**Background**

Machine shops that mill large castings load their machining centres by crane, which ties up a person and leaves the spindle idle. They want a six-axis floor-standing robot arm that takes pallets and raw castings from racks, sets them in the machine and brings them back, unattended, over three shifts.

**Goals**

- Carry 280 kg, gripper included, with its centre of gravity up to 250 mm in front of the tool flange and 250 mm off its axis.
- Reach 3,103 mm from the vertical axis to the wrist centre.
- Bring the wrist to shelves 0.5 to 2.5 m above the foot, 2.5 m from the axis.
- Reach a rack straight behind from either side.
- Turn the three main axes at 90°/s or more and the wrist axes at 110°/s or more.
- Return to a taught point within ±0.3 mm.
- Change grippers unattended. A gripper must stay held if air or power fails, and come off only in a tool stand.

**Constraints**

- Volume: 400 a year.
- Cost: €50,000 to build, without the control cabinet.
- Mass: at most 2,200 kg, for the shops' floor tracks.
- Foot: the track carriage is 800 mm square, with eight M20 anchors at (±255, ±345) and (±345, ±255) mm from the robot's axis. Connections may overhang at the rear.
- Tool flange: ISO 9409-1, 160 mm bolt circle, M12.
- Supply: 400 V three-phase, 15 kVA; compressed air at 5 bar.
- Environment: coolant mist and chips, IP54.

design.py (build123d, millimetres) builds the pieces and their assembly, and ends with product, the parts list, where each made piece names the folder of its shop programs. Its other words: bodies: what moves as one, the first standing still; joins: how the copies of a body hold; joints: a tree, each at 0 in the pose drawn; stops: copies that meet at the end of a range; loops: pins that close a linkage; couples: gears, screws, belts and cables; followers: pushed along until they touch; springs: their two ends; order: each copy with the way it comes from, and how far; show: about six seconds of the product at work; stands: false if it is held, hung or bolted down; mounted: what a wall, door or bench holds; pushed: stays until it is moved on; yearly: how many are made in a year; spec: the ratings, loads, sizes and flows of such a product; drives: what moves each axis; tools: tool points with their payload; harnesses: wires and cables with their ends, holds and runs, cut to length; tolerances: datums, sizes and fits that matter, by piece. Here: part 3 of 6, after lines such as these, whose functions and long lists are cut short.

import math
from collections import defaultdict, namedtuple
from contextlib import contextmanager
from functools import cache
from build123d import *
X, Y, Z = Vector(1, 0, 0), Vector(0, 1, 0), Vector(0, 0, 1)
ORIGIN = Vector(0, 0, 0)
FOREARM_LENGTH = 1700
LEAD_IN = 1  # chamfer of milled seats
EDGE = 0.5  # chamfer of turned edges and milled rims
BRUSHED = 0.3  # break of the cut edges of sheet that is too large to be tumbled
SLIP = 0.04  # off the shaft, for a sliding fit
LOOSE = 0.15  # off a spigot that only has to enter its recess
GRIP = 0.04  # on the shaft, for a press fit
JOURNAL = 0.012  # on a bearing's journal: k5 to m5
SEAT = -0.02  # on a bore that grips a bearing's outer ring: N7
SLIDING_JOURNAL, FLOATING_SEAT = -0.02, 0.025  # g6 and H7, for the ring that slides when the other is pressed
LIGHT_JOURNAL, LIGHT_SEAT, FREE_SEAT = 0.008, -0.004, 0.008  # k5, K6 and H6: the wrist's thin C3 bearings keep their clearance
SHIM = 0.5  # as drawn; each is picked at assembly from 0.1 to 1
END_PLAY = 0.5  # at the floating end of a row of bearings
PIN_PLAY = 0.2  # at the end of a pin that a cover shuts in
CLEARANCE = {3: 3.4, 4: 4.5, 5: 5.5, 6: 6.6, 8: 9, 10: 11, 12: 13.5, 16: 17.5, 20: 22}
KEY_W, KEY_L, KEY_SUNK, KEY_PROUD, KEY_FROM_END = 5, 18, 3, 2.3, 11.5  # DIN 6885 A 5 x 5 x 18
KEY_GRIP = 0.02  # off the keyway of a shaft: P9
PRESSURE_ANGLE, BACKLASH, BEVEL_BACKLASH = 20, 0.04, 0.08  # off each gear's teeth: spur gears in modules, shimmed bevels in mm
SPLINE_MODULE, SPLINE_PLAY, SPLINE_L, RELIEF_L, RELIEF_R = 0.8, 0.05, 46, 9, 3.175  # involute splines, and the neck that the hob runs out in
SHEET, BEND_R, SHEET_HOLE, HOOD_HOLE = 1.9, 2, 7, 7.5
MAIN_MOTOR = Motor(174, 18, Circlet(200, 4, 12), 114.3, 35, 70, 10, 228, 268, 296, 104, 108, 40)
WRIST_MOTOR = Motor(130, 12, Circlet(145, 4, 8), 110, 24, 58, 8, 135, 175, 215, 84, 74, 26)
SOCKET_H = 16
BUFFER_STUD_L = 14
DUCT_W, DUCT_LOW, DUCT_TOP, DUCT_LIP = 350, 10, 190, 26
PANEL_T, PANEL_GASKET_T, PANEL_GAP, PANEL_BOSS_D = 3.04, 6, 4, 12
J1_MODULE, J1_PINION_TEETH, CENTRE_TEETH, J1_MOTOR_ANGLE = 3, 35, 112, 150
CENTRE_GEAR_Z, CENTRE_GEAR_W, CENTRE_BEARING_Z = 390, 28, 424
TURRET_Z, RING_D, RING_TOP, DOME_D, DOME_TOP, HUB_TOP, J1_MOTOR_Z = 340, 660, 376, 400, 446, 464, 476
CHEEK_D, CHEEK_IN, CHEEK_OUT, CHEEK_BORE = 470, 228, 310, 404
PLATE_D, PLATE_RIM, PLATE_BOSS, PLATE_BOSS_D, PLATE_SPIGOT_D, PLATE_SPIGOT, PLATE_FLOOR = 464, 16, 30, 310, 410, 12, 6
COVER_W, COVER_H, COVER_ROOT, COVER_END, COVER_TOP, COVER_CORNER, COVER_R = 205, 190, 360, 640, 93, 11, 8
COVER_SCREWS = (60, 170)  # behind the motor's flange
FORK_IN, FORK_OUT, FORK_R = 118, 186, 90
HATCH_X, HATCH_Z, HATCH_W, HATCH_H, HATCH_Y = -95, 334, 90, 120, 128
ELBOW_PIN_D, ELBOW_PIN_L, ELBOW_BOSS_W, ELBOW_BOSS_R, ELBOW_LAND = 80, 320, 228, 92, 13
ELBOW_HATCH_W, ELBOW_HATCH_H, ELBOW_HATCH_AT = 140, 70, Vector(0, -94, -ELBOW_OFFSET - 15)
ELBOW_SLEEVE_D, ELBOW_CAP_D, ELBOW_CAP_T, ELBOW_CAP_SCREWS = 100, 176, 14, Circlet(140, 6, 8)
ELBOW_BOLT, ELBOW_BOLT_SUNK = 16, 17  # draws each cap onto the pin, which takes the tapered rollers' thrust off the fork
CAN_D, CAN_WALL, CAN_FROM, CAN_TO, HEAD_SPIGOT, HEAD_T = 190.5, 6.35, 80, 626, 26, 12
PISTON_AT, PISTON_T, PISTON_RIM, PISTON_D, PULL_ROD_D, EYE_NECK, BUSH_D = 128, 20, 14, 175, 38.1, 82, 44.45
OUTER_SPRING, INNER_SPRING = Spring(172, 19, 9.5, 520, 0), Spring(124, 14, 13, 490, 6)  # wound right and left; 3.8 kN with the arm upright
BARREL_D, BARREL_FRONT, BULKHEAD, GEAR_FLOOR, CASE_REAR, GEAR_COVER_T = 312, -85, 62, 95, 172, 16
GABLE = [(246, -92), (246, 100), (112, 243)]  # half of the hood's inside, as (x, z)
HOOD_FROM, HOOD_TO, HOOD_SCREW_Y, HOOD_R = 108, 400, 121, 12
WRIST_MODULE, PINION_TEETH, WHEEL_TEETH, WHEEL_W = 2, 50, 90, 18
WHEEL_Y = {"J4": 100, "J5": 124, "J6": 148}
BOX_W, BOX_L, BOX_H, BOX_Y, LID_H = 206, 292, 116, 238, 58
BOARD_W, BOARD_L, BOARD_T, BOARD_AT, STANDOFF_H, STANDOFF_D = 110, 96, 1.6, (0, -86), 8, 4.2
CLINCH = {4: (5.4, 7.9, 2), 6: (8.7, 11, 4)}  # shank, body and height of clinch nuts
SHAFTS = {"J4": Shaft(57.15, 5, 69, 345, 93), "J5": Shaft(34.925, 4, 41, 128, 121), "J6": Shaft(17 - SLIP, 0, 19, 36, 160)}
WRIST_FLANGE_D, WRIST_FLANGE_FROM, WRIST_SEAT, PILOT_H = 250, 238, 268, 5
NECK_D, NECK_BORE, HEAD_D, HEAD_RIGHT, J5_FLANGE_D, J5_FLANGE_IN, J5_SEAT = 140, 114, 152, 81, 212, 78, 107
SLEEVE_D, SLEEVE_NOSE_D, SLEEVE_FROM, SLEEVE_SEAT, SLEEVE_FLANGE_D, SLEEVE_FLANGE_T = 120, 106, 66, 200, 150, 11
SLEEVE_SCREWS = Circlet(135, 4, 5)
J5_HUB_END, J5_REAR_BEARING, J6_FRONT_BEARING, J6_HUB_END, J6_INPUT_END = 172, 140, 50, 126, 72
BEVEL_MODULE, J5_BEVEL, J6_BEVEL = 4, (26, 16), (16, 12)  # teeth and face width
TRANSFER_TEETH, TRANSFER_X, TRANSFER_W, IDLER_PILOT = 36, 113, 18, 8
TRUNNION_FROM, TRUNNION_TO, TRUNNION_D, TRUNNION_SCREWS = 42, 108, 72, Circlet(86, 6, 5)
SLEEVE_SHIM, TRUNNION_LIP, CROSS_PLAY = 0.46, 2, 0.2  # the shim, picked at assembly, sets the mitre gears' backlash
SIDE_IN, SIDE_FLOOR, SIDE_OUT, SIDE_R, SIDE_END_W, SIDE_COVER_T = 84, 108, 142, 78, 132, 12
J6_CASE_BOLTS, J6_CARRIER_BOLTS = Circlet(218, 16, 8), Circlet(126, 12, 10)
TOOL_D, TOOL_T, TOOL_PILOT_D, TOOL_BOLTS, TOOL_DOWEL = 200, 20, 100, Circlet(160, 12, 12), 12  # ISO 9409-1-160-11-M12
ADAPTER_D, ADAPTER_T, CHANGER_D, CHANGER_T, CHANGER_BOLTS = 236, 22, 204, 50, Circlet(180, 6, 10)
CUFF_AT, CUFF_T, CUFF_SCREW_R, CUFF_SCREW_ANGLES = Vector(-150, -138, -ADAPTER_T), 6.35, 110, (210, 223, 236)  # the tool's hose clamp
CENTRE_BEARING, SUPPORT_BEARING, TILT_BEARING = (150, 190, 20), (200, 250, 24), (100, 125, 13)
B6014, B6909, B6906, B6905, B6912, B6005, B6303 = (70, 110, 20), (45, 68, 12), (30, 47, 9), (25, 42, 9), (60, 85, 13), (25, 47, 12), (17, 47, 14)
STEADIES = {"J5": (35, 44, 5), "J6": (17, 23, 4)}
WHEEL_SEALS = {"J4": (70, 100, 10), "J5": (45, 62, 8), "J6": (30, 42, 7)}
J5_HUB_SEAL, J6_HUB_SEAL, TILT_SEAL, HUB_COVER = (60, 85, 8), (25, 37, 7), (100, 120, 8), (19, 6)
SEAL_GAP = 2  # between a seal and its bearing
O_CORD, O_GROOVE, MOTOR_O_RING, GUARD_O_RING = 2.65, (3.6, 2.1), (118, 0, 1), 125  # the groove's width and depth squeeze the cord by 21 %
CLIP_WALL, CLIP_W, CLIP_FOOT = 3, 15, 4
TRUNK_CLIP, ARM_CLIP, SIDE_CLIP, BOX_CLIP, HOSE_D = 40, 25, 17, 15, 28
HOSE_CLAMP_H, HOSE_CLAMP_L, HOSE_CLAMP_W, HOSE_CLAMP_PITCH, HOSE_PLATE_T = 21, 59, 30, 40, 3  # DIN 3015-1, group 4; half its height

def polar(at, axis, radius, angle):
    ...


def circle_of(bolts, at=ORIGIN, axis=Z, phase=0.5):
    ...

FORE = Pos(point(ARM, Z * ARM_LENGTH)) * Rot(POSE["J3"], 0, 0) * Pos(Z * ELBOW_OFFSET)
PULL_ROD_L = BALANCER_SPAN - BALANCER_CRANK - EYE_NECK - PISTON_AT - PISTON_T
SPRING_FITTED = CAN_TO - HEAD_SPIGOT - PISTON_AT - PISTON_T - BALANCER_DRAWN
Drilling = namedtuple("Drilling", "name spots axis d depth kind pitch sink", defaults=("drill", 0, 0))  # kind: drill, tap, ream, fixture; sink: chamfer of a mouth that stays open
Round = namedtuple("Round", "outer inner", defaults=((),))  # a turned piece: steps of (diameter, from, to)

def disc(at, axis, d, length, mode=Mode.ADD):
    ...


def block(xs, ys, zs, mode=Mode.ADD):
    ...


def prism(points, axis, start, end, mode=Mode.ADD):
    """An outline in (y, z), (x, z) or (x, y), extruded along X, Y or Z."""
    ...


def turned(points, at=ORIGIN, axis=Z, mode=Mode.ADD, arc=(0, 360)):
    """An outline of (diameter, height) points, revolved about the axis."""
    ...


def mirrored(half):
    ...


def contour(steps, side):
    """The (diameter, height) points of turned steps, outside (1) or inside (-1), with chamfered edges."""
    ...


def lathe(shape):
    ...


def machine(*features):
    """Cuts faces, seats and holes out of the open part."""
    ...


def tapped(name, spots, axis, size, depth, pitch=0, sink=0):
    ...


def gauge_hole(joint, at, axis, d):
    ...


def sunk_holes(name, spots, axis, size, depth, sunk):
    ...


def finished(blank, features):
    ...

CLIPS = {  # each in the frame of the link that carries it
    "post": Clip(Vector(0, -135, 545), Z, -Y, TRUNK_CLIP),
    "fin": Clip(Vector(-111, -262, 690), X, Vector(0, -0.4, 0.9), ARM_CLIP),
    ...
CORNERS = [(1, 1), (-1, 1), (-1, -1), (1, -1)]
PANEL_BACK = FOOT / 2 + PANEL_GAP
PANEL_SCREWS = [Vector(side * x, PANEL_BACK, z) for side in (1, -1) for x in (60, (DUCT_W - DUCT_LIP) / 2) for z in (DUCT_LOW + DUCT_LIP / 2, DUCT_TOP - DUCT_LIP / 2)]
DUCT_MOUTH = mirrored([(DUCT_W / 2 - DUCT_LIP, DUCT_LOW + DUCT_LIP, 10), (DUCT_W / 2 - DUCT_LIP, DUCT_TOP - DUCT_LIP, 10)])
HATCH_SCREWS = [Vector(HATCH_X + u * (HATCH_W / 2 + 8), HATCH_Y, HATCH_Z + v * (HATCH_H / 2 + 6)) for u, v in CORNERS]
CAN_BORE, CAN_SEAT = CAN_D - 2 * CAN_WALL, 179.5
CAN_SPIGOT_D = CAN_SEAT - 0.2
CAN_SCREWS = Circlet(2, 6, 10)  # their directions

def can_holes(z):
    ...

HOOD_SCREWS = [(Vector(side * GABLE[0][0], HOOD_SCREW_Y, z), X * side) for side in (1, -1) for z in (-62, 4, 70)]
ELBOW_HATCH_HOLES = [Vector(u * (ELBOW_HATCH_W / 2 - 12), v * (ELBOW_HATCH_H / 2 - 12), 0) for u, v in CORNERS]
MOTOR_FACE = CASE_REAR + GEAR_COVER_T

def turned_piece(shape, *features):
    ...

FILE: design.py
ELBOW_STEP, ELBOW_CAP_TOP = ELBOW_BOSS_W / 2 - ELBOW_LAND + SHIM, FORK_OUT + ELBOW_CAP_T
ELBOW_PIN = Round([(ELBOW_PIN_D + SLIDING_JOURNAL, -ELBOW_PIN_L / 2, ELBOW_PIN_L / 2)])
ELBOW_CAP = Round([(ELBOW_SLEEVE_D - SLIP, ELBOW_STEP, FORK_OUT), (ELBOW_CAP_D, FORK_OUT, ELBOW_CAP_TOP)],
                  [(ELBOW_PIN_D + FLOATING_SEAT, ELBOW_STEP, ELBOW_PIN_L / 2), (0, ELBOW_PIN_L / 2, ELBOW_CAP_TOP)])
ELBOW_PIN_CUTS = [tapped("cap bolt", [side * ELBOW_PIN_L / 2], side, ELBOW_BOLT, 2 * ELBOW_BOLT) for side in (Z, -Z)]
ELBOW_CAP_CUTS = [*sunk_holes("screw holes", circle_of(ELBOW_CAP_SCREWS, Z * ELBOW_CAP_TOP), Z, 8, ELBOW_CAP_T + 1, 8),
                  *sunk_holes("pin bolt", [Z * ELBOW_CAP_TOP], Z, ELBOW_BOLT, ELBOW_CAP_TOP - ELBOW_PIN_L / 2 + 1, ELBOW_BOLT_SUNK)]


def make_elbow_pin():
    return turned_piece(ELBOW_PIN, *ELBOW_PIN_CUTS)


def make_elbow_cap():
    return turned_piece(ELBOW_CAP, *ELBOW_CAP_CUTS)


OUTER_GUIDE_D, INNER_GUIDE_D = (spring.d - 2 * spring.wire - 1.5 for spring in (OUTER_SPRING, INNER_SPRING))
SPRING_SEAT, GUIDE_STEP, GUIDE_L = CAN_TO - HEAD_SPIGOT, INNER_SPRING.step, 16
CAN_SCREW_AT = (CAN_FROM + HEAD_SPIGOT / 2, CAN_TO - HEAD_SPIGOT / 2)
CAN_CUTS = [Drilling("screw hole", [Z * z + out * CAN_D / 2], out, CLEARANCE[10], CAN_WALL + 2) for z in CAN_SCREW_AT for out in circle_of(CAN_SCREWS)]
CAN_MOUTH = [(CAN_SEAT + 2 * LEAD_IN, 0), (CAN_SEAT, LEAD_IN), (CAN_SEAT, HEAD_SPIGOT + 1), (CAN_BORE, HEAD_SPIGOT + 3)]
CAN_INSIDE = [(d, CAN_FROM + depth) for d, depth in CAN_MOUTH] + [(d, CAN_TO - depth) for d, depth in reversed(CAN_MOUTH)]
FRONT_HEAD = Round([(INNER_GUIDE_D, SPRING_SEAT - GUIDE_L, SPRING_SEAT - GUIDE_STEP), (OUTER_GUIDE_D, SPRING_SEAT - GUIDE_STEP, SPRING_SEAT),
                    (CAN_SPIGOT_D, SPRING_SEAT, CAN_TO), (CAN_D - 1.5, CAN_TO, CAN_TO + HEAD_T)], [(BUSH_D + GRIP, SPRING_SEAT - GUIDE_L, CAN_TO + HEAD_T)])
FRONT_HEAD_CUTS = can_holes(CAN_SCREW_AT[1])
PISTON = Round([(INNER_GUIDE_D, 0, PISTON_T - PISTON_RIM), (PISTON_D, PISTON_T - PISTON_RIM, PISTON_T), (OUTER_GUIDE_D, PISTON_T, PISTON_T + GUIDE_STEP),
                (INNER_GUIDE_D, PISTON_T + GUIDE_STEP, PISTON_T + GUIDE_L)], [(CLEARANCE[20], 0, PISTON_T), (PULL_ROD_D + 0.2, PISTON_T, PISTON_T + GUIDE_L)])
PULL_ROD_CUTS = [tapped("piston bolt", [ORIGIN], -Z, 20, 36), tapped("eye stud", [Z * PULL_ROD_L], Z, 20, 36)]


def make_balancer_can():
    with BuildPart() as can:
        turned([*CAN_INSIDE, (CAN_D - 2 * EDGE, CAN_TO), (CAN_D, CAN_TO - EDGE), (CAN_D, CAN_FROM + EDGE), (CAN_D - 2 * EDGE, CAN_FROM)])
        machine(*CAN_CUTS)
    return can.part


def make_balancer_front_head():
    return turned_piece(FRONT_HEAD, *FRONT_HEAD_CUTS)


def make_balancer_piston():
    return turned_piece(PISTON)


def make_balancer_rod():
    with BuildPart() as rod:
        disc(ORIGIN, Z, PULL_ROD_D, PULL_ROD_L)
        machine(*PULL_ROD_CUTS)
    return rod.part


def make_sleeve(bore, outside, length):
    with BuildPart() as sleeve:
        turned([(bore, 0), (outside, 0), (outside, length), (bore, length)])
    return sleeve.part


def fitted_length(spring):
    return SPRING_FITTED - 2 * spring.step


# The shop can't peen springs of this size, so they are lightly preloaded, which keeps their stresses low
def make_outer_spring():
    return make_sleeve(OUTER_SPRING.d - 2 * OUTER_SPRING.wire, OUTER_SPRING.d, fitted_length(OUTER_SPRING))


def make_inner_spring():
    return make_sleeve(INNER_SPRING.d - 2 * INNER_SPRING.wire, INNER_SPRING.d, fitted_length(INNER_SPRING))


SLEEVE_STEP, SLEEVE_TO, J5_SEAL_END = WRIST_SEAT - SLEEVE_FLANGE_T, WRIST_SEAT - END_PLAY, J5_HUB_END - 4
SLEEVE_CUTS = sunk_holes("screw holes", circle_of(SLEEVE_SCREWS, Z * SLEEVE_TO), Z, 5, SLEEVE_FLANGE_T, 5.5)
BEARING_SLEEVE = Round([(SLEEVE_NOSE_D, SLEEVE_FROM, SLEEVE_SEAT), (SLEEVE_D - SLIP, SLEEVE_SEAT, SLEEVE_STEP), (SLEEVE_FLANGE_D, SLEEVE_STEP, SLEEVE_TO)],
                       [(B6912[1] + FREE_SEAT, SLEEVE_FROM, SLEEVE_FROM + B6912[2]), (79, SLEEVE_FROM + B6912[2], J5_REAR_BEARING),
                        (B6912[1] + FREE_SEAT, J5_REAR_BEARING, J5_SEAL_END), (92, J5_SEAL_END, SLEEVE_TO)])
TRUNNION_STEP, CROSS_SEAT, LIP_FROM = HEAD_RIGHT + SLEEVE_SHIM, TRUNNION_TO - B6005[2] - CROSS_PLAY, TRUNNION_TO - TRUNNION_LIP
GEAR_SLEEVE = Round([(TRUNNION_D - SLIP, TRUNNION_FROM, TRUNNION_STEP), (TILT_BEARING[0], TRUNNION_STEP, TRUNNION_TO)],
                    [(B6005[1] + FREE_SEAT, TRUNNION_FROM, TRUNNION_FROM + B6005[2]), (42, TRUNNION_FROM + B6005[2], CROSS_SEAT),
                     (B6005[1] + FREE_SEAT, CROSS_SEAT, TRUNNION_TO)])
TRUNNION = Round([GEAR_SLEEVE.outer[0], (TILT_BEARING[0] + JOURNAL, TRUNNION_STEP, LIP_FROM), (TILT_BEARING[0] + 6, LIP_FROM, TRUNNION_TO)], GEAR_SLEEVE.inner)
SLEEVE_SHIM_HOLES = [(0, 0, TRUNNION_D + 1)] + [(at.X, at.Y, 6) for at in circle_of(TRUNNION_SCREWS)]
TRUNNION_CUTS = sunk_holes("screw holes", circle_of(TRUNNION_SCREWS, Z * TRUNNION_TO), Z, 5, TRUNNION_TO - HEAD_RIGHT + 1, 6)
IDLER_SEAT = TRANSFER_X + 2
IDLER_PIN = Round([(10 + SLIDING_JOURNAL / 2, SIDE_IN + 1, SIDE_FLOOR), (22, SIDE_FLOOR, IDLER_SEAT), (B6303[0] + LIGHT_JOURNAL, IDLER_SEAT, TRANSFER_X + TRANSFER_W + 3),
                   (B6303[0] - SLIP / 2, TRANSFER_X + TRANSFER_W + 3, SIDE_OUT + IDLER_PILOT - PIN_PLAY)])  # the side cover carries its outer end
IDLER_GROOVE = (16.2, IDLER_SEAT + B6303[2], 1.1)  # DIN 471 17 x 1
IDLER_BORE_GROOVE, IDLER_HUB_D, IDLER_HUB_L = (49.5, IDLER_SEAT + B6303[2], 1.85), 60, 4  # DIN 472 47 x 1.75, and the hub that backs it
HUB_GROOVE = (57, J5_REAR_BEARING + B6912[2], 2.15)  # DIN 471 60 x 2


def groove(d, start, width):
    turned([(d, start), (d + 8, start), (d + 8, start + width), (d, start + width)], mode=Mode.SUBTRACT)


def make_bearing_sleeve():
    return turned_piece(BEARING_SLEEVE, *SLEEVE_CUTS)


def make_trunnion():
    return turned_piece(TRUNNION, *TRUNNION_CUTS)


def make_gear_sleeve():
    return turned_piece(GEAR_SLEEVE, *TRUNNION_CUTS)


def make_sleeve_shim():
    with BuildPart() as shim:
        disc(ORIGIN, Z, TILT_BEARING[0] - 1, SLEEVE_SHIM)
        for x, y, d in SLEEVE_SHIM_HOLES:
            disc(Vector(x, y), Z, d, SLEEVE_SHIM, Mode.SUBTRACT)
    return shim.part


def make_idler_pin():
    with BuildPart() as pin:
        lathe(IDLER_PIN)
        groove(*IDLER_GROOVE)
    return pin.part


TOOL_DOWEL_AT, *TOOL_BOLT_AT = circle_of(TOOL_BOLTS, phase=0)
J6_RECESS_D, CHANGER_PILOT_D = 90, 80
TOOL_FLANGE = Round([(J6_RECESS_D - SLIP, -PILOT_H, 0), (TOOL_D, 0, TOOL_T)], [(50, -PILOT_H, TOOL_T - 8), (TOOL_PILOT_D, TOOL_T - 8, TOOL_T)])
TOOL_FLANGE_CUTS = [*sunk_holes("carrier bolts", circle_of(J6_CARRIER_BOLTS, Z * TOOL_T), Z, 10, TOOL_T + 1, 11),
                    tapped("tool bolts", [at + Z * TOOL_T for at in TOOL_BOLT_AT], Z, 12, TOOL_T + 4),
                    Drilling("tool dowel", [TOOL_DOWEL_AT + Z * TOOL_T], Z, TOOL_DOWEL, TOOL_T + 1, "ream"), gauge_hole("J6", Z * TOOL_T / 2, -Z, TOOL_D)]
ADAPTER = Round([(TOOL_PILOT_D - LOOSE, -6, 0), (ADAPTER_D, 0, ADAPTER_T)], [(60, -6, ADAPTER_T - 6), (CHANGER_PILOT_D, ADAPTER_T - 6, ADAPTER_T)])
CHANGER_DOWEL_ANGLE, TOOL_DOWEL_IN = 45, 14
CHANGER_DOWEL_AT = polar(ORIGIN, Z, CHANGER_BOLTS.d / 2, CHANGER_DOWEL_ANGLE)
CUFF_SCREWS = [polar(ORIGIN, Z, CUFF_SCREW_R, angle) for angle in CUFF_SCREW_ANGLES]
ADAPTER_CUTS = [*sunk_holes("flange bolts", [at + Z * ADAPTER_T for at in TOOL_BOLT_AT], Z, 12, ADAPTER_T + 1, 13),
                tapped("changer bolts", circle_of(CHANGER_BOLTS, Z * ADAPTER_T, phase=0.25), Z, 10, ADAPTER_T + 4),
                Drilling("tool dowel", [TOOL_DOWEL_AT + Z * ADAPTER_T], Z, TOOL_DOWEL + 0.03, ADAPTER_T + 1, "ream"),
                Drilling("changer dowel", [CHANGER_DOWEL_AT + Z * ADAPTER_T], Z, TOOL_DOWEL, ADAPTER_T + 1, "ream"),
                tapped("hose bracket screws", CUFF_SCREWS, -Z, 6, 12)]


def make_tool_flange():
    return turned_piece(TOOL_FLANGE, *TOOL_FLANGE_CUTS)


def make_changer_adapter():
    return turned_piece(ADAPTER, *ADAPTER_CUTS)


# ================================================================ Gears and shafts
# The shop grinds no flanks. So the fast gears at the motors are hobbed in tempered steel and hardened by induction, which leaves
# the blank cold and round; the small ones in the wrist are case-hardened. Bores and journals are ground last

def half_gap(module, teeth, radius, backlash):
    """Half the angle between two involute teeth at a radius."""
    pitch_r, pressure = module * teeth / 2, math.radians(PRESSURE_ANGLE)
    roll = math.acos(min(1, pitch_r * math.cos(pressure) / radius))
    return math.pi / 2 / teeth + backlash / 2 / pitch_r - (math.tan(pressure) - pressure) + math.tan(roll) - roll


def cut_spur_teeth(module, teeth, backlash, start, end):
    root, past = module * (teeth / 2 - 1.25), module * (teeth / 2 + 1.25)
    foot = max(module * teeth / 2 * math.cos(math.radians(PRESSURE_ANGLE)), root + 0.1 * module)
    flank = [(r * math.cos(a), r * math.sin(a)) for r in (root, foot, (foot + past) / 2, past) for a in [half_gap(module, teeth, r, backlash)]]
    other = [(x, -y) for x, y in flank]
    with BuildSketch() as gap:
        with BuildLine():
            Polyline(flank[1], flank[0], other[0], other[1])
            ThreePointArc(*other[1:])
            Line(other[3], flank[3])
            ThreePointArc(*flank[:0:-1])
        make_face()
    with BuildSketch(Plane.XY.offset(start)) as gaps:
        with PolarLocations(0, teeth, 180 / teeth):
            add(gap.sketch)
    extrude(gaps.sketch, amount=end - start, dir=Z, mode=Mode.SUBTRACT)


def spline_bore(axis):
    """A splined hub's bore before it is broached."""
    return round(SPLINE_MODULE * (SHAFTS[axis].teeth - 1.5), 1)


def spline_outline(axis):
    teeth = SHAFTS[axis].teeth
    radii = [SPLINE_MODULE * (teeth / 2 + height) for height in (-0.6, -0.1, 0.5, 1.2)]
    flanks = [(r, side * half_gap(SPLINE_MODULE, teeth, r, 0)) for side in (-1, 1) for r in radii[::side]]
    return [(r * math.cos(a), r * math.sin(a)) for k in range(teeth) for r, turn in flanks for a in [(k + 0.5) * math.tau / teeth + turn]]


def hub_spline(axis, start, end):
    prism(spline_outline(axis), Z, start, end, Mode.SUBTRACT)


def hub_keyway(bore, start, end, width=KEY_W, proud=KEY_PROUD):
    block((0, bore / 2 + proud), (-width / 2, width / 2), (start, end), Mode.SUBTRACT)


def shaft_keyway(d, z):
    with BuildSketch(Plane.YZ.offset(d / 2 - KEY_SUNK)) as slot:
        with Locations((0, z)):
            SlotOverall(KEY_L, KEY_W - KEY_GRIP, rotation=90)
    extrude(slot.sketch, amount=KEY_W, mode=Mode.SUBTRACT)


Spur = namedtuple("Spur", "blank module teeth keyway spline", defaults=(None, None))  # keyway: bore, from, to, width, depth; spline: axis, from, to


def spur_gear(gear):
    with BuildPart() as piece:
        lathe(gear.blank)
        cut_spur_teeth(gear.module, gear.teeth, BACKLASH * gear.module, *max(gear.blank.outer)[1:])
        if gear.keyway:
            hub_keyway(*gear.keyway)
        if gear.spline:
            hub_spline(*gear.spline)
    return piece.part


def tips(module, teeth):
    return module * (teeth + 2)


MOTOR_COLLAR, MOTOR_KEY_PROUD = 12, 3.3


def pinion(motor, module, teeth, hub_d, start, end):
    """A motor's pinion, measured from the motor's flange. A washer and a screw draw it onto the collar."""
    seat = motor.reach + 1
    outer = [(hub_d, MOTOR_COLLAR, start), (tips(module, teeth), start, end)] + [(hub_d, end, seat)] * (end < seat)
    inner = [(motor.shaft, MOTOR_COLLAR, seat)] + [(motor.shaft + 11, seat, end)] * (end > seat)
    return Spur(Round(outer, inner), module, teeth, (motor.shaft, MOTOR_COLLAR, seat, motor.key, MOTOR_KEY_PROUD))


def wheel(axis, bearing, collar, recess, tail=()):
    """A wrist wheel runs in the seal and the bearing before it; its hub is splined as far as its recess."""
    y, start, shoulder, splined = WHEEL_Y[axis], WHEEL_SEAL_Y[axis] - 2, WHEEL_BEARING_Y[axis] + bearing[2], recess[0][1]
    outer = [(bearing[0] + LIGHT_JOURNAL, start, shoulder), (collar, shoulder, y), (tips(WRIST_MODULE, WHEEL_TEETH), y, y + WHEEL_W), *tail]
    return Spur(Round(outer, [(spline_bore(axis), start, splined), *recess]), WRIST_MODULE, WHEEL_TEETH, spline=(axis, start, splined))


def recess_for(axis, bearing):
    """The seats of the next wheel's seal and bearing."""
    seat = WHEEL_BEARING_Y[axis]
    return [(WHEEL_SEALS[axis][1], WHEEL_SEAL_Y[axis], seat), (bearing[1] + LIGHT_SEAT, seat, seat + bearing[2])]


CENTRE_HUB = CENTRE_BEARING_Z - CENTRE_GEAR_Z
CENTRE_KEY_W, PINION_REACH = 14, J1_MOTOR_Z - CENTRE_GEAR_Z
WHEEL_BEARING_Y = {"J4": GEAR_FLOOR - B6014[2], "J5": WHEEL_Y["J4"] + WHEEL_W - B6909[2], "J6": WHEEL_Y["J5"] + WHEEL_W - B6906[2]}
WHEEL_SEAL_Y = {axis: y - SEAL_GAP - WHEEL_SEALS[axis][2] for axis, y in WHEEL_BEARING_Y.items()}
TRANSFER_END, TRANSFER_D = TRANSFER_X + TRANSFER_W, tips(WRIST_MODULE, TRANSFER_TEETH)
CENTRE_GEAR = Spur(Round([(tips(J1_MODULE, CENTRE_TEETH), 0, CENTRE_GEAR_W), (172, CENTRE_GEAR_W, CENTRE_HUB)], [(CENTRE_BEARING[0], 0, CENTRE_HUB)]),
                   J1_MODULE, CENTRE_TEETH, (CENTRE_BEARING[0], 0, CENTRE_HUB, CENTRE_KEY_W, 3.8))
J1_PINION = pinion(MAIN_MOTOR, J1_MODULE, J1_PINION_TEETH, 62, PINION_REACH - CENTRE_GEAR_W - 1, PINION_REACH + 1)
WRIST_PINIONS = {j: pinion(WRIST_MOTOR, WRIST_MODULE, PINION_TEETH, 48, MOTOR_FACE - y - WHEEL_W - 1, MOTOR_FACE - y + 1) for j, y in WHEEL_Y.items()}
WRIST_WHEELS = {
    "J4": wheel("J4", B6014, 80, recess_for("J5", B6909)),
    "J5": wheel("J5", B6909, 52, recess_for("J6", B6906)),
    "J6": wheel("J6", B6906, 35, [(19, SHAFTS["J6"].rear, CASE_REAR + B6906[2])],
                [(35, WHEEL_Y["J6"] + WHEEL_W, CASE_REAR), (B6906[0] + LIGHT_JOURNAL, CASE_REAR, CASE_REAR + B6906[2])]),
}
STUB_D = 17  # the stubs in the wrist; their gears are keyed, and pressed or screwed on
TRANSFER_GEAR = Spur(Round([(31, TRUNNION_TO, TRANSFER_X), (TRANSFER_D, TRANSFER_X, TRANSFER_END)], [(STUB_D, TRUNNION_TO, TRANSFER_END)]),
                     WRIST_MODULE, TRANSFER_TEETH, (STUB_D, TRUNNION_TO, TRANSFER_END, KEY_W, KEY_PROUD))
IDLER_GEAR = Spur(Round([(TRANSFER_D, TRANSFER_X, TRANSFER_END), (IDLER_HUB_D, TRANSFER_END, TRANSFER_END + IDLER_HUB_L)],
                        [(41, TRANSFER_X, IDLER_SEAT), (B6303[1] + SEAT / 2, IDLER_SEAT, TRANSFER_END + IDLER_HUB_L)]), WRIST_MODULE, TRANSFER_TEETH)


def make_centre_gear():
    return spur_gear(CENTRE_GEAR)


def make_j1_pinion():
    return spur_gear(J1_PINION)


def make_j4_pinion():
    return spur_gear(WRIST_PINIONS["J4"])


def make_j5_pinion():
    return spur_gear(WRIST_PINIONS["J5"])


def make_j6_pinion():
    return spur_gear(WRIST_PINIONS["J6"])


def make_j4_wheel():
    return spur_gear(WRIST_WHEELS["J4"])


def make_j5_wheel():
    return spur_gear(WRIST_WHEELS["J5"])


def make_j6_wheel():
    return spur_gear(WRIST_WHEELS["J6"])


def make_transfer_gear():
    return spur_gear(TRANSFER_GEAR)


def make_idler_gear():
    d, start, width = IDLER_BORE_GROOVE
    with BuildPart() as gear:
        add(spur_gear(IDLER_GEAR))
        disc(Z * start, Z, d, width, Mode.SUBTRACT)
    return gear.part


class Mitre(namedtuple("Mitre", "teeth face hub bore")):
    """A straight bevel gear at 45 degrees, its apex at the origin. hub and bore: steps of (diameter, to)."""

    @property
    def cone(self):
        return BEVEL_MODULE * self.teeth / math.sqrt(2)

    @property
    def toe(self):
        return 1 - self.face / self.cone

    def heel(self, height, angle=0.0):
        """A point of the back cone, so many modules above the pitch line."""
        back = Plane((0, 0, self.cone * math.sqrt(2)), x_dir=(1, 0, -1), z_dir=(1, 0, 1))
        radius = self.cone + height * BEVEL_MODULE
        return back.from_local_coords((radius * math.cos(angle), radius * math.sin(angle), 0))

    def flank(self, side):
        foot = self.cone * (math.cos(math.radians(PRESSURE_ANGLE)) - 1) / BEVEL_MODULE
        return [self.heel(h, side * half_gap(BEVEL_MODULE, self.teeth * math.sqrt(2), self.cone + h * BEVEL_MODULE, BEVEL_BACKLASH))
                for h in (max(foot, -0.75), 0.15, 1.15)]

    @property
    def root(self):
        return self.heel(-1.25)

    @property
    def steps(self):
        back = self.heel(-2).Z
        return Round(*[[(d, a, b) for (d, b), a in zip(rows, [start] + [b for _, b in rows])] for rows, start in ((self.hub, back), (self.bore, back * self.toe))])

    @property
    def contours(self):
        tip, back = self.heel(1), self.heel(-2)
        outer = [(2 * tip.X * self.toe, tip.Z * self.toe), (2 * tip.X, tip.Z), (2 * back.X, back.Z), (self.hub[0][0], back.Z)]
        inner = [(2 * tip.X * self.toe - 1, tip.Z * self.toe), (2 * back.X * self.toe - 1, back.Z * self.toe)]
        return outer + contour(self.steps.outer, 1)[2:], inner + contour(self.steps.inner, -1)


def mitre_gear(gear):
    outer, inner = gear.contours
    with BuildPart() as gap:
        left, right = gear.flank(1), gear.flank(-1)
        for size in (gear.toe - 0.06, 1.06):
            a, b = [p * size for p in left], [p * size for p in right]
            add(Face(Wire([Edge.make_three_point_arc(*a[::-1]), Edge.make_three_point_arc(a[0], gear.root * size, b[0]),
                           Edge.make_three_point_arc(*b), Edge.make_line(b[2], a[2])])))
        loft(ruled=True)
    turned(outer + inner[::-1])
    with PolarLocations(0, gear.teeth, 180 / gear.teeth):
        add(gap.part, mode=Mode.SUBTRACT)


J5_SPLINE_FROM, J5_STUB_END, CROSS_END = SHAFTS["J5"].front - 3, 85, TRANSFER_END - 0.5
J6_SPLINE_FROM, J6_SPLINE_TO = SHAFTS["J6"].front - 1, SHAFTS["J6"].front + SPLINE_L - 2
J6_SHOULDER, J6_REAR_BEARING = J6_FRONT_BEARING + B6906[2], J5_SPLINE_FROM - J6_HUB_SEAL[2] - SEAL_GAP - B6905[2]  # the front bearing takes the thrust
J5_TUBE_BEVEL = Mitre(*J5_BEVEL, [(68, SLEEVE_FROM), (B6912[0] + LIGHT_JOURNAL, J5_HUB_END)],
                      [(B6906[1] + LIGHT_SEAT, J6_SHOULDER), (44, J6_REAR_BEARING - 1), (B6905[1] + FREE_SEAT, J5_SPLINE_FROM - J6_HUB_SEAL[2] - 1),
                       (J6_HUB_SEAL[1], J5_SPLINE_FROM), (spline_bore("J5"), J5_HUB_END)])
J5_INPUT_BEVEL = Mitre(*J5_BEVEL, [(44, J5_STUB_END - SHIM)], [(STUB_D, J5_STUB_END - SHIM)])
J6_HUB_BEVEL = Mitre(*J6_BEVEL, [(35, J6_FRONT_BEARING), (B6906[0] + LIGHT_JOURNAL, J6_SHOULDER + 1), (28, J6_REAR_BEARING), (B6905[0] + LIGHT_JOURNAL, J6_HUB_END)],
                     [(HUB_COVER[0], J6_SPLINE_FROM), (spline_bore("J6"), J6_SPLINE_TO), (18, J6_HUB_END)])
J6_INPUT_BEVEL = Mitre(*J6_BEVEL, [(35, J6_INPUT_END)], [(STUB_D, J6_INPUT_END)])
J6_SHAFT_BEVEL = Mitre(*J6_BEVEL, [(31, TRUNNION_FROM), (B6005[0] + LIGHT_JOURNAL, TRUNNION_TO), (STUB_D + 0.75 * GRIP, CROSS_END)], [(0, CROSS_END)])
SHAFT_BEVEL_CUTS = [tapped("end screw", [Z * CROSS_END], Z, 6, 13)]


def make_j5_tube_bevel():
    with BuildPart() as gear:
        mitre_gear(J5_TUBE_BEVEL)
        groove(*HUB_GROOVE)
        hub_spline("J5", J5_SPLINE_FROM, J5_HUB_END)
    return gear.part


def make_j5_input_bevel():
    with BuildPart() as gear:
        mitre_gear(J5_INPUT_BEVEL)
        hub_keyway(STUB_D, 0, J5_STUB_END)
    return gear.part


def make_j6_hub_bevel():
    with BuildPart() as gear:
        mitre_gear(J6_HUB_BEVEL)
        hub_spline("J6", J6_SPLINE_FROM, J6_SPLINE_TO)
    return gear.part


def make_j6_input_bevel():
    with BuildPart() as gear:
        mitre_gear(J6_INPUT_BEVEL)
        hub_keyway(STUB_D, 0, J6_INPUT_END)
    return gear.part


def make_j6_shaft_bevel():
    with BuildPart() as gear:
        mitre_gear(J6_SHAFT_BEVEL)
        shaft_keyway(STUB_D, CROSS_END - KEY_FROM_END)
        machine(*SHAFT_BEVEL_CUTS)
    return gear.part


def shaft_length(shaft):
    return FOREARM_LENGTH + shaft.rear - shaft.front


def splines(shaft):
    """From and to of the spline on each end."""
    return [(0, SPLINE_L), (shaft_length(shaft) - SPLINE_L, shaft_length(shaft))]


def reliefs(shaft):
    """The diameter of the necks behind the splines, and their middles."""
    return SPLINE_MODULE * (shaft.teeth - 2.75), (SPLINE_L + RELIEF_L / 2, shaft_length(shaft) - SPLINE_L - RELIEF_L / 2)


def drive_shaft(shaft):
    """Splined at both ends. The rear is bonded in its wheel with retaining compound, which also seals it; the front slides."""
    length, tip, (neck, middles) = shaft_length(shaft), tips(SPLINE_MODULE, shaft.teeth), reliefs(shaft)
    bore = shaft.d - 2 * shaft.wall if shaft.wall else 0
    with BuildPart() as piece:
        turned([(bore, 0), *contour([(tip, 0, middles[0]), (shaft.d, *middles), (tip, middles[1], length)], 1), (bore, length)])
        for span in splines(shaft):
            cut_spur_teeth(SPLINE_MODULE, shaft.teeth, SPLINE_PLAY, *span)
        with BuildSketch(Plane.XZ) as grooves:
            with Locations(*[(neck / 2 + RELIEF_R, z) for z in middles]):
                SlotCenterToCenter(RELIEF_L, 2 * RELIEF_R, rotation=90)
        revolve(grooves.sketch, Axis.Z, mode=Mode.SUBTRACT)
    return piece.part


def make_j4_drive_tube():
    return drive_shaft(SHAFTS["J4"])


def make_j5_drive_tube():
    return drive_shaft(SHAFTS["J5"])


def make_j6_drive_shaft():
    return drive_shaft(SHAFTS["J6"])


# ================================================================ Sheet metal and the board

def cut_edges(piece, t=SHEET):
    """The edges where a sheet's two sides meet its cut faces."""
    cut = {e for f in piece.faces() if 2 * f.area < t * f.outer_wire().length for e in f.edges()}
    sides = {e for f in piece.faces() if 2 * f.area >= t * f.outer_wire().length for e in f.edges()}
    return [e for e in piece.edges() if e in cut and e in sides]


def strip(inside, radius, axis, start, end, t=SHEET):
    """Sheet bent round a line of corners that turns to the left."""
    points = [Vector(*p) for p in inside]
    normals = [(b - a).normalized().cross(Z) for a, b in zip(points, points[1:])]
    outside = [p + (m + n) * (t / (1 + m.dot(n))) for p, m, n in zip(points, normals[:1] + normals, normals + normals[-1:])]
    bent = lambda line, r: [(p.X, p.Y, r) if 0 < k < len(line) - 1 else (p.X, p.Y) for k, p in enumerate(line)]
    prism(bent(points, radius) + bent(outside, radius + t)[::-1], axis, start, end)


PANEL_Y, SOCKET_Z, SOCKET_BACK, SOCKET_FLOOR, NUT_RELIEF = PANEL_BACK + PANEL_T, 100, 8, 14, 5
Socket = namedtuple("Socket", "at cut pitch slots")  # a bulkhead housing: its middle, cut-out, pitch of its screws, and places for modules
PANEL_SOCKETS = {"Power socket": Socket(Vector(-90, PANEL_Y, SOCKET_Z), (35, 108), (32, 130), 6),  # size 24B
                 "Panel socket": Socket(Vector(-5, PANEL_Y, SOCKET_Z), (35, 82), (32, 103), 4)}  # size 16B, for the signals
POWER_SOCKET = PANEL_SOCKETS["Power socket"]
MODULE_W, MODULE_SLOT, CHAMBER_DEPTH = 34, 14.7, 12  # Han-Modular
Insert = namedtuple("Insert", "socket first count slots columns rows pitch chamber amps mm2")  # like modules from a first slot on, and their contacts
INSERTS = {"Main motor insert": Insert("Power socket", 0, 4, 1, 3, 1, 10, 7.5, 40, 10),  # four C modules
           "Wrist and brake insert": Insert("Power socket", 4, 1, 2, 6, 6, 4.8, 3.8, 10, 2.5),  # one DD double module
           "Signal insert": Insert("Panel socket", 0, 4, 1, 6, 2, 4.8, 3.8, 10, 2.5)}  # four DD modules
BATTERY_AT, AIR_AT, EARTH_AT = Vector(92, PANEL_Y, SOCKET_Z), Vector(-134, PANEL_Y, 130), Vector(-128, PANEL_Y, 72)
SOCKET_SCREWS = [at + Vector(u * pitch[0], 0, v * pitch[1]) / 2 for at, _, pitch, _ in PANEL_SOCKETS.values() for u, v in CORNERS]
BATTERY_PITCH = (64, 103)
BATTERY_SCREWS = [BATTERY_AT + Vector(u * BATTERY_PITCH[0], 0, v * BATTERY_PITCH[1]) / 2 for u, v in CORNERS]
FUSE_AT, FUSE_D, FUSE_L = Vector(33, PANEL_Y, 140), 12, 34
PANEL_HOLES = [(at, SHEET_HOLE) for at in PANEL_SCREWS] + [(BATTERY_AT, 20), (AIR_AT, 14.5), (FUSE_AT, FUSE_D + 0.5), (EARTH_AT, CLINCH[6][0])]
PANEL_CUTS = [Drilling("housing nuts", SOCKET_SCREWS + BATTERY_SCREWS, Y, CLINCH[4][0], PANEL_T + 0.5)]
PANEL_OUTLINE = mirrored([(DUCT_W / 2, DUCT_LOW, 8), (DUCT_W / 2, DUCT_TOP, 12)])


def make_panel_gasket():
    with BuildPart() as gasket:
        prism(PANEL_OUTLINE, Z, 0, PANEL_GASKET_T)
        prism(DUCT_MOUTH, Z, 0, PANEL_GASKET_T, Mode.SUBTRACT)
        across, along = (pitch / 2 + NUT_RELIEF for pitch in POWER_SOCKET.pitch)
        for side in (1, -1):  # room for the power socket's clinch nuts, whichever way round the gasket lies
            prism([(side * POWER_SOCKET.at.X + u * across, SOCKET_Z + v * along, NUT_RELIEF) for u, v in CORNERS], Z, 0, PANEL_GASKET_T, Mode.SUBTRACT)
        for at in PANEL_SCREWS:
            disc(Vector(at.X, at.Z), Z, PANEL_BOSS_D + 1, PANEL_GASKET_T, Mode.SUBTRACT)
    return gasket.part


def make_connector_plate():
    with BuildPart() as plate:
        prism(PANEL_OUTLINE, Y, PANEL_BACK, PANEL_Y)
        chamfer(cut_edges(plate.part, PANEL_T), BRUSHED)
        with BuildSketch(Plane.XZ.offset(-PANEL_Y)):
            for socket in PANEL_SOCKETS.values():
                with Locations((socket.at.X, socket.at.Z)):
                    RectangleRounded(*socket.cut, 2)
            for at, d in PANEL_HOLES:
                with Locations((at.X, at.Z)):
                    Circle(d / 2)
        extrude(amount=PANEL_T, mode=Mode.SUBTRACT)
        machine(*PANEL_CUTS)
    return plate.part


MOTOR_X = CHEEK_OUT + PLATE_BOSS

COVER_NEAR, COVER_FAR, COVER_LOW = MOTOR_X - COVER_ROOT, MOTOR_X - COVER_END, COVER_TOP - COVER_H
COVER_SCOOP = (35, 120, 190)  # the sides' cut-out at the root: height, and where its slope starts and ends
FOLD = BEND_R + SHEET


def end_flap(width, neck, height):
    """The outline of a wall that folds up at the end of a channel, from its bend."""
    return mirrored([(neck / 2, FOLD), (neck / 2, FOLD + 1), (width / 2, FOLD + 1 + (width - neck) / 2), (width / 2, height)])


COVER_NECK = COVER_W - 2 * (COVER_CORNER + COVER_R)
COVER_SECTION = [(COVER_W / 2 - SHEET - u, COVER_TOP - SHEET - v) for u, v in ((0, COVER_H - SHEET), (0, COVER_CORNER), (COVER_CORNER, 0))]


def make_motor_cover():
    top = COVER_TOP - SHEET
    with BuildPart() as cover:
        strip(mirrored(COVER_SECTION), COVER_R, Z, COVER_FAR + FOLD, COVER_NEAR)
        strip([(top - 2.5, COVER_FAR + SHEET), (top, COVER_FAR + SHEET), (top, COVER_FAR + 10)], BEND_R, X, -COVER_NECK / 2, COVER_NECK / 2)
        prism([(x, COVER_TOP - h) for x, h in end_flap(COVER_W, COVER_NECK, COVER_H)], Z, COVER_FAR, COVER_FAR + SHEET)
        high, start, end = COVER_SCOOP
        prism([(COVER_LOW, COVER_NEAR), (COVER_LOW + high, COVER_NEAR), (COVER_LOW + high, COVER_NEAR - start), (COVER_LOW, COVER_NEAR - end)],
              X, -COVER_W, COVER_W, Mode.SUBTRACT)
        for z in COVER_SCREWS:
            disc(Vector(0, COVER_TOP, -z), -Y, CLEARANCE[8], SHEET, Mode.SUBTRACT)
    return cover.part


HATCH_OUTLINE = [(u * (HATCH_W / 2 + 18), v * (HATCH_H / 2 + 16), 12) for u, v in CORNERS]


def make_arm_hatch():
    with BuildPart() as hatch:
        prism(HATCH_OUTLINE, Z, 0, SHEET)
        for at in HATCH_SCREWS:
            disc(Vector(at.X - HATCH_X, at.Z - HATCH_Z, 0), Z, SHEET_HOLE, SHEET, Mode.SUBTRACT)
    return hatch.part


ELBOW_HATCH_OUTLINE = [(u * ELBOW_HATCH_W / 2, v * ELBOW_HATCH_H / 2, 14) for u, v in CORNERS]
ELBOW_HATCH_CUTOUTS = [(at.X, at.Y, SHEET_HOLE) for at in ELBOW_HATCH_HOLES] + [(0, 0, 10.5)]


def make_elbow_hatch():
    with BuildPart() as hatch:
        prism(ELBOW_HATCH_OUTLINE, Z, 0, PANEL_T)
        for x, y, d in ELBOW_HATCH_CUTOUTS:
            disc(Vector(x, y), Z, d, PANEL_T, Mode.SUBTRACT)
    return hatch.part


CUFF_OUTLINE = [(-92, -30), (-116, -44, 8), (-183, -118, 10), (-183, -156, 8), (-112, -156, 10), (-52, -112, 8), (-36, -90)]
CUFF_TAPS = tapped("hose clamp screws", [Vector(CUFF_AT.X + side * HOSE_CLAMP_PITCH / 2, CUFF_AT.Y, CUFF_T) for side in (1, -1)], Z, 6, CUFF_T + 2)


def hose_bracket_blank():
    with BuildPart() as bracket:
        prism(CUFF_OUTLINE, Z, 0, CUFF_T)
        disc(ORIGIN, Z, TOOL_D + 2, CUFF_T, Mode.SUBTRACT)
        for at in CUFF_SCREWS:
            disc(at, Z, SHEET_HOLE, CUFF_T, Mode.SUBTRACT)
    return bracket.part


def make_hose_bracket():
    return finished(hose_bracket_blank(), [CUFF_TAPS])


BOX = FORE * Pos(0, BOX_Y, GABLE[2][1] + SHEET)
BOX_FEET = [Vector(u * 84, 20 + v * 104, 0) for u, v in CORNERS]


def make_hood():
    with BuildPart() as hood:
        strip(mirrored(GABLE), HOOD_R, Y, HOOD_FROM, HOOD_TO)
        chamfer(cut_edges(hood.part), BRUSHED)
        for at, axis in HOOD_SCREWS:
            disc(at, axis, HOOD_HOLE, SHEET, Mode.SUBTRACT)
        for foot in BOX_FEET:
            disc(foot + Vector(0, BOX_Y, GABLE[2][1]), Z, CLINCH[6][0], SHEET, Mode.SUBTRACT)
    return hood.part


SEAM = 0.4  # at the corners of a tray, filled with seam sealer, which isn't drawn


def tray_neck(width):
    return width - 2 * FOLD - 4


def tray(width, length, height, holes):
    """A floor on z = 0 with four walls folded up. A hole is a point outside, the way out and a diameter."""
    neck = tray_neck(width)
    with BuildPart() as piece:
        strip(mirrored([(width / 2 - SHEET, height), (width / 2 - SHEET, SHEET)])[::-1], BEND_R, Y, FOLD - length / 2, length / 2 - FOLD)
        strip(mirrored([(length / 2 - SHEET, FOLD + 0.5), (length / 2 - SHEET, SHEET)])[::-1], BEND_R, X, -neck / 2, neck / 2)
        for side in (1, -1):
            prism(end_flap(width - 1, neck, height), Y, side * (length / 2 - SHEET), side * length / 2)
            prism(end_flap(length - 2 * (SHEET + SEAM), length - 2 * FOLD, height), X, side * (width / 2 - SHEET), side * width / 2)
        chamfer([e for e in cut_edges(piece.part) if e.bounding_box().min.Z > FOLD + 0.9], BRUSHED)
        for at, axis, d in holes:
            disc(at, -axis, d, SHEET, Mode.SUBTRACT)
    return piece.part


GASKET_T, GASKET_W, GASKET_GAP = 3, 10, 2.2
LID_W, LID_L, LID_TOP, LID_SCREW_Z = BOX_W + 2 * SHEET + 1, BOX_L + 2 * SHEET + 1, BOX_H + GASKET_GAP + SHEET, 80
LID_SCREWS = [(Vector(u * BOX_W / 2, v * 100, LID_SCREW_Z), X * u) for u, v in CORNERS]
BOARD_HOLES = [Vector(u * (BOARD_W / 2 - 5), v * (BOARD_L / 2 - 5), 0) for u, v in CORNERS]
VALVE_AT, VALVE_HOLES = Vector(0, 12, STANDOFF_H), [Vector(0, side * 18, 0) for side in (1, -1)]
STANDOFFS = [at + Vector(*BOARD_AT) for at in BOARD_HOLES] + [at + Vector(VALVE_AT.X, VALVE_AT.Y) for at in VALVE_HOLES]
GLANDS = {"in": Vector(-58, BOX_L / 2, 34), "out": Vector(40, BOX_L / 2, 34)}
GLAND_D, GLAND_BORE, VENT_AT, VENT_D = 25, 16, Vector(-72, -BOX_L / 2, 30), 12
BOX_HOLES = ([(at, -Z, SHEET_HOLE) for at in BOX_FEET] + [(at, -Z, STANDOFF_D) for at in STANDOFFS] + [(at, out, CLINCH[4][0]) for at, out in LID_SCREWS]
             + [(at, Y, GLAND_D + 0.5) for at in GLANDS.values()] + [(VENT_AT, -Y, VENT_D + 0.5), (CLIPS["box"].screw, X, CLINCH[6][0])])
LID_HOLES = [(Vector(0, at.Y, LID_TOP - at.Z) + out * LID_W / 2, out, 5) for at, out in LID_SCREWS]


def make_junction_box():
    return tray(BOX_W, BOX_L, BOX_H, BOX_HOLES)


def make_junction_lid():
    return tray(LID_W, LID_L, LID_H, LID_HOLES)


def make_lid_gasket():
    with BuildPart() as gasket:
        with BuildSketch():
            RectangleRounded(BOX_W, BOX_L, 2)
            RectangleRounded(BOX_W - 2 * GASKET_W, BOX_L - 2 * GASKET_W, 4, mode=Mode.SUBTRACT)
        extrude(amount=GASKET_T)
    return gasket.part


def make_tool_board():
    with BuildPart() as board:
        block((-BOARD_W / 2, BOARD_W / 2), (-BOARD_L / 2, BOARD_L / 2), (0, BOARD_T))
        for at in BOARD_HOLES:
            disc(at, Z, 3.2, BOARD_T, Mode.SUBTRACT)
    return board.part


# ================================================================ Bought parts

def hexagon(flats, start, end, mode=Mode.ADD):
    with BuildSketch(Plane.XY.offset(start)) as shape:
        RegularPolygon(flats / 2, 6, major_radius=False)
    extrude(shape.sketch, amount=end - start, mode=mode)


CAP_HEADS = {3: (5.5, 2.5), 4: (7, 3), 5: (8.5, 4), 6: (10, 5), 8: (13, 6), 10: (16, 8), 12: (18, 10), 16: (24, 14), 20: (30, 17)}


@cache
def make_cap_screw(size, length):
    head, key = CAP_HEADS[size]
    with BuildPart() as screw:
        turned([(0, -length), (size - 1, -length), (size, 0.5 - length), (size, 0), (head, 0), (head, 0.9 * size), (head - 0.2 * size, size), (0, size)])
        hexagon(key, 0.45 * size, size, Mode.SUBTRACT)
    return screw.part


def make_dowel(d, length):
    return turned_piece(Round([(d, 0, length)]))


def make_stud(size, length):
    return turned_piece(Round([(size, -length, 0)]))


def make_key():
    with BuildPart() as key:
        with BuildSketch(Plane.YZ):
            SlotOverall(KEY_L, KEY_W, rotation=90)
        extrude(amount=KEY_W)
    return key.part


def make_circlip(groove_d, outside, thickness):
    with BuildPart() as clip:
        add(make_sleeve(groove_d, outside, thickness))
        block((-groove_d / 12, groove_d / 12), (-outside, 0), (0, thickness), Mode.SUBTRACT)
    return clip.part


LOCK_WASHER, COVER_WASHER = (6.4, 11, 0.7), (8.4, 15, 0.8)  # DIN 6797 A


def make_lock_washer(bore, outside, thickness):
    with BuildPart() as washer:
        add(make_sleeve(bore, outside, thickness))
        with PolarLocations(outside / 2, 8):
            Box(2.4, 1.6, 2 * thickness, mode=Mode.SUBTRACT)
    return washer.part


SHIM_RINGS = {25: (25.2, 48, SHIM), 80: (80.2, 99.8, SHIM)}
KEYED_SHIM = (17.1, 30, SHIM)


def make_keyed_shim():
    with BuildPart() as shim:
        add(make_sleeve(*KEYED_SHIM))
        hub_keyway(STUB_D, 0, SHIM, KEY_W + 0.1)
    return shim.part


def make_clinch_nut(size):
    shank, body, height = CLINCH[size]
    with BuildPart() as nut:
        turned([(size, -0.9), (shank, -0.9), (shank, 0), (body, 0), (body, height), (size, height)])
    return nut.part


def make_inner_ring(bore, outside, width):
    """With its row of balls, drawn as one ring."""
    span = outside - bore
    with BuildPart() as ring:
        lathe(Round([(bore + 0.32 * span, 0, width)], [(bore, 0, width)]))
        with Locations((0, 0, width / 2)):
            Torus((bore + outside) / 4, 0.14 * span)
    return ring.part


def make_outer_ring(bore, outside, width):
    span = outside - bore
    with BuildPart() as ring:
        lathe(Round([(outside, 0, width)], [(bore + 0.68 * span, 0, width)]))
        with Locations((0, 0, width / 2)):
            Torus((bore + outside) / 4, 0.14 * span + 0.05, mode=Mode.SUBTRACT)
    return ring.part


def make_roller_inner_ring(bore, outside, width):
    """It has no ribs, and comes apart from the rest."""
    return turned_piece(Round([(bore + 0.28 * (outside - bore), 0, width)], [(bore, 0, width)]))


def make_roller_outer_ring(bore, outside, width):
    """With its caged rollers, drawn as one ring."""
    rib, rollers = bore + 0.64 * (outside - bore), bore + 0.28 * (outside - bore) + 0.1
    return turned_piece(Round([(outside, 0, width)], [(rib, 0, 4), (rollers, 4, width - 4), (rib, width - 4, width)]))


def raceway(bore, outside, z):
    return bore + 0.6 * (outside - bore) + 2 * z * math.tan(math.radians(16))


def make_taper_cup(bore, outside, width):
    with BuildPart() as cup:
        turned([(raceway(bore, outside, 0), 0), (outside - 3, 0), (outside, 1.5), (outside, 0.78 * width), (raceway(bore, outside, 0.78 * width), 0.78 * width)])
    return cup.part


def make_taper_cone(bore, outside, width):
    """With its rollers, drawn as one ring."""
    low, high, rib = 0.1 * width, 0.75 * width, bore + 0.45 * (outside - bore)
    with BuildPart() as cone:
        turned([(bore, low), (raceway(bore, outside, low) - 0.06, low), (raceway(bore, outside, high) - 0.06, high), (rib, high + 2), (rib, width),
                (bore + 3, width), (bore, width - 1.5)])
    return cone.part


def make_shaft_seal(shaft, outside, width):
    with BuildPart() as seal:
        turned([(shaft + 2, 0), (outside + 0.3, 0), (outside + 0.3, width), (outside - 4, width), (outside - 4, 2), (shaft + 6, 2), (shaft + 6, width - 1),
                (shaft + 1, width - 1), (shaft - 0.1, width - 2), (shaft - 0.1, width - 3)])
    return seal.part


# Sealed bearings keep each long shaft from whirling inside the next; a rubber ring beds each in the tube's drawn bore
STEADY_RINGS = {axis: (STEADIES[axis][1] - 0.2, round(SHAFTS[tube].d - 2 * SHAFTS[tube].wall + 0.25, 1), STEADIES[axis][2]) for axis, tube in (("J5", "J4"), ("J6", "J5"))}
STEADY_LIP = 0.7


def make_steady_ring(bore, outside, width):
    """Its two lips snap over the bearing's outer ring."""
    with BuildPart() as ring:
        with Locations(-Z * STEADY_LIP):
            add(make_sleeve(bore - 2 * STEADY_LIP, outside, width + 2 * STEADY_LIP))
        disc(ORIGIN, Z, bore, width, Mode.SUBTRACT)
    return ring.part


def make_grease_nipple():
    with BuildPart() as nipple:
        turned([(0, -5.5), (10, -5.5), (10, 0), (7, 3), (4.5, 6), (6.5, 8), (4, 10.5), (0, 10.5)])
        hexagon(11, 0, 3)
    return nipple.part


def make_grease_cup():
    with BuildPart() as cup:
        turned([(0, -9), (10, -9), (10, 0), (14, 0), (14, 10), (42, 16), (42, 24), (48, 24), (48, 48, 4), (0, 48)])
        hexagon(17, 0, 8)
    return cup.part


def make_end_cover(d, width):
    """Two ribs round its rim are squeezed in the bore."""
    with BuildPart() as cover:
        turned([(d - 4, -width), (d - 1, -width), (d + 0.8, 2 - width), (d, 3 - width), (d + 0.8, -2.5), (d, -1.5), (d, 0, 0.8), (0, 0), (0, -2), (d - 4, -2)])
    return cover.part


def make_screw_plug():
    with BuildPart() as plug:
        turned([(0, -7), (10, -7), (10, 0), (14, 0), (14, 3), (0, 3)])
        hexagon(5, -2, 3, Mode.SUBTRACT)
    return plug.part


def make_buffer(size):
    with BuildPart() as buffer:
        turned([(0, -BUFFER_STUD_L), (size.stud, -BUFFER_STUD_L), (size.stud, 0), (size.d, 0), (size.d, size.height, 5), (0, size.height)])
    return buffer.part


def make_clip(bore):
    with BuildPart() as clip:
        disc(Vector(0, -CLIP_W / 2, bore / 2 + CLIP_WALL), Y, bore + 2 * CLIP_WALL - 0.2, CLIP_W)
        block((0, bore / 2 + 17), (-CLIP_W / 2, CLIP_W / 2), (0, CLIP_FOOT))
        disc(Vector(0, -CLIP_W / 2, bore / 2 + CLIP_WALL), Y, bore, CLIP_W, Mode.SUBTRACT)
        disc(X * (bore / 2 + 10), Z, 6.4, CLIP_FOOT, Mode.SUBTRACT)
    return clip.part


def clamp_body(height):
    prism([(u * HOSE_CLAMP_L / 2, v * HOSE_CLAMP_W / 2, 3) for u, v in CORNERS], Z, 0, height)
    for side in (1, -1):
        disc(X * side * HOSE_CLAMP_PITCH / 2, Z, CLEARANCE[6], height, Mode.SUBTRACT)


def make_hose_clamp():  # its two halves are drawn as one
    with BuildPart() as clamp:
        clamp_body(2 * HOSE_CLAMP_H)
        disc(Vector(0, -HOSE_CLAMP_W / 2, HOSE_CLAMP_H), Y, HOSE_D, HOSE_CLAMP_W, Mode.SUBTRACT)
    return clamp.part


def make_clamp_plate():
    with BuildPart() as plate:
        clamp_body(HOSE_PLATE_T)
    return plate.part


def make_gland(thread, bore, flats, height, reach=9):
    with BuildPart() as gland:
        turned([(0, -reach), (thread, -reach), (thread, 0), (flats - 1, 0), (flats - 1, height, height / 4), (0, height)])
        hexagon(flats, 0, 4)
        disc(-Z * reach, Z, bore, height + reach, Mode.SUBTRACT)
    return gland.part


def make_lock_nut(thread, flats, height):
    with BuildPart() as nut:
        hexagon(flats, 0, height)
        disc(ORIGIN, Z, thread, height, Mode.SUBTRACT)
    return nut.part


def make_panel_socket(size):
    """The housing with its module frame."""
    half, room = size.cut[1] / 2, size.slots * MODULE_SLOT / 2
    with BuildPart() as socket:
        prism([(u * 21.5, v * (size.pitch[1] / 2 + 5), 4) for u, v in CORNERS], Z, 0, 4)
        prism([(u * 21.5, v * (half + 5), 4) for u, v in CORNERS], Z, 4, 29)
        block((-MODULE_W / 2, MODULE_W / 2), (1 - half, half - 1), (-SOCKET_BACK, 0))
        block((-17.5, 17.5), (-half - 1, half + 1), (SOCKET_FLOOR, 29), Mode.SUBTRACT)
        block((-MODULE_W / 2, MODULE_W / 2), (-room, room), (-SOCKET_BACK, SOCKET_FLOOR), Mode.SUBTRACT)
        for u, v in CORNERS:
            disc(Vector(u * size.pitch[0], v * size.pitch[1], 0) / 2, Z, CLEARANCE[4], 4, Mode.SUBTRACT)
    return socket.part


def chambers(size):
    """Where the wires enter an insert, contact by contact, measured from the middle of its socket."""
    start = size.first - PANEL_SOCKETS[size.socket].slots / 2
    return [Vector(0, (start + (k + 0.5) * size.slots) * MODULE_SLOT, -SOCKET_BACK) + Vector(column - (size.columns - 1) / 2, row - (size.rows - 1) / 2) * size.pitch
            for k in range(size.count) for row in range(size.rows) for column in range(size.columns)]


def make_insert(size):  # like modules are drawn as one, without their contacts
    start = (size.first - PANEL_SOCKETS[size.socket].slots / 2) * MODULE_SLOT
    with BuildPart() as modules:
        block((-MODULE_W / 2, MODULE_W / 2), (start, start + size.count * size.slots * MODULE_SLOT), (-SOCKET_BACK, SOCKET_FLOOR))
        machine(Drilling("contact chambers", chambers(size), -Z, size.chamber, CHAMBER_DEPTH))
    return modules.part


def make_fuse_holder():
    with BuildPart() as holder:
        turned([(0, -FUSE_L), (FUSE_D - 2, -FUSE_L), (FUSE_D - 2, -10), (FUSE_D, -10), (FUSE_D, 0), (15, 0), (15, 3), (12, 3), (12, 12, 1), (0, 12)])
    return holder.part


def make_battery_box():
    with BuildPart() as box:
        prism([(u * 43, v * 57, 5) for u, v in CORNERS], Z, 0, 4)
        prism([(u * 41, v * 41, 16) for u, v in CORNERS], Z, 4, 68)
        prism([(u * 43, v * 43, 18) for u, v in CORNERS], Z, 68, 80)
        disc(-Z * 6, Z, 18, 6)
        for u, v in CORNERS:
            disc(Vector(u * BATTERY_PITCH[0], v * BATTERY_PITCH[1], 0) / 2, Z, CLEARANCE[4], 4, Mode.SUBTRACT)
    return box.part


VALVE_PORTS = {name: (Vector(side * 30, y, 9), X * side) for name, side, y in (("P", -1, 0), ("R", -1, -19), ("A", 1, -14), ("B", 1, 2), ("P2", 1, 18))}
VALVE_COILS = [Vector(0, side * 33, 44) for side in (-1, 1)]


def make_valve():
    with BuildPart() as valve:
        block((-16, 16), (-42, 42), (0, 18))
        for top in VALVE_COILS:
            block((-11, 11), (top.Y - 9, top.Y + 9), (18, top.Z))
        for at, out in VALVE_PORTS.values():
            disc(at, -out, 12, 15)
        for at in VALVE_HOLES:
            disc(at, Z, 3.3, 18, Mode.SUBTRACT)
    return valve.part


def make_o_ring(bore):
    with BuildPart() as ring:
        Torus((bore + O_CORD) / 2, O_CORD / 2)
    return ring.part


def o_ring_groove(bore, z, side):
    inner, outer, floor = bore + O_CORD - O_GROOVE[0], bore + O_CORD + O_GROOVE[0], z - side * O_GROOVE[1]
    turned([(inner, z), (outer, z), (outer, floor), (inner, floor)], mode=Mode.SUBTRACT)


def octagon(flats, start, end):
    corner = flats * 0.21
    prism([p for u, v in CORNERS for p in ((u * flats / 2, v * corner), (u * corner, v * flats / 2))[::u * v]], Z, start, end)


def motor_sockets(motor):
    """The mouths of the power and encoder sockets, which face -Y."""
    return Vector(0, -motor.side / 2 - SOCKET_H, 25 - motor.stack), Vector(0, -motor.cap_d / 2 - SOCKET_H, -(motor.brake + motor.cap) / 2)
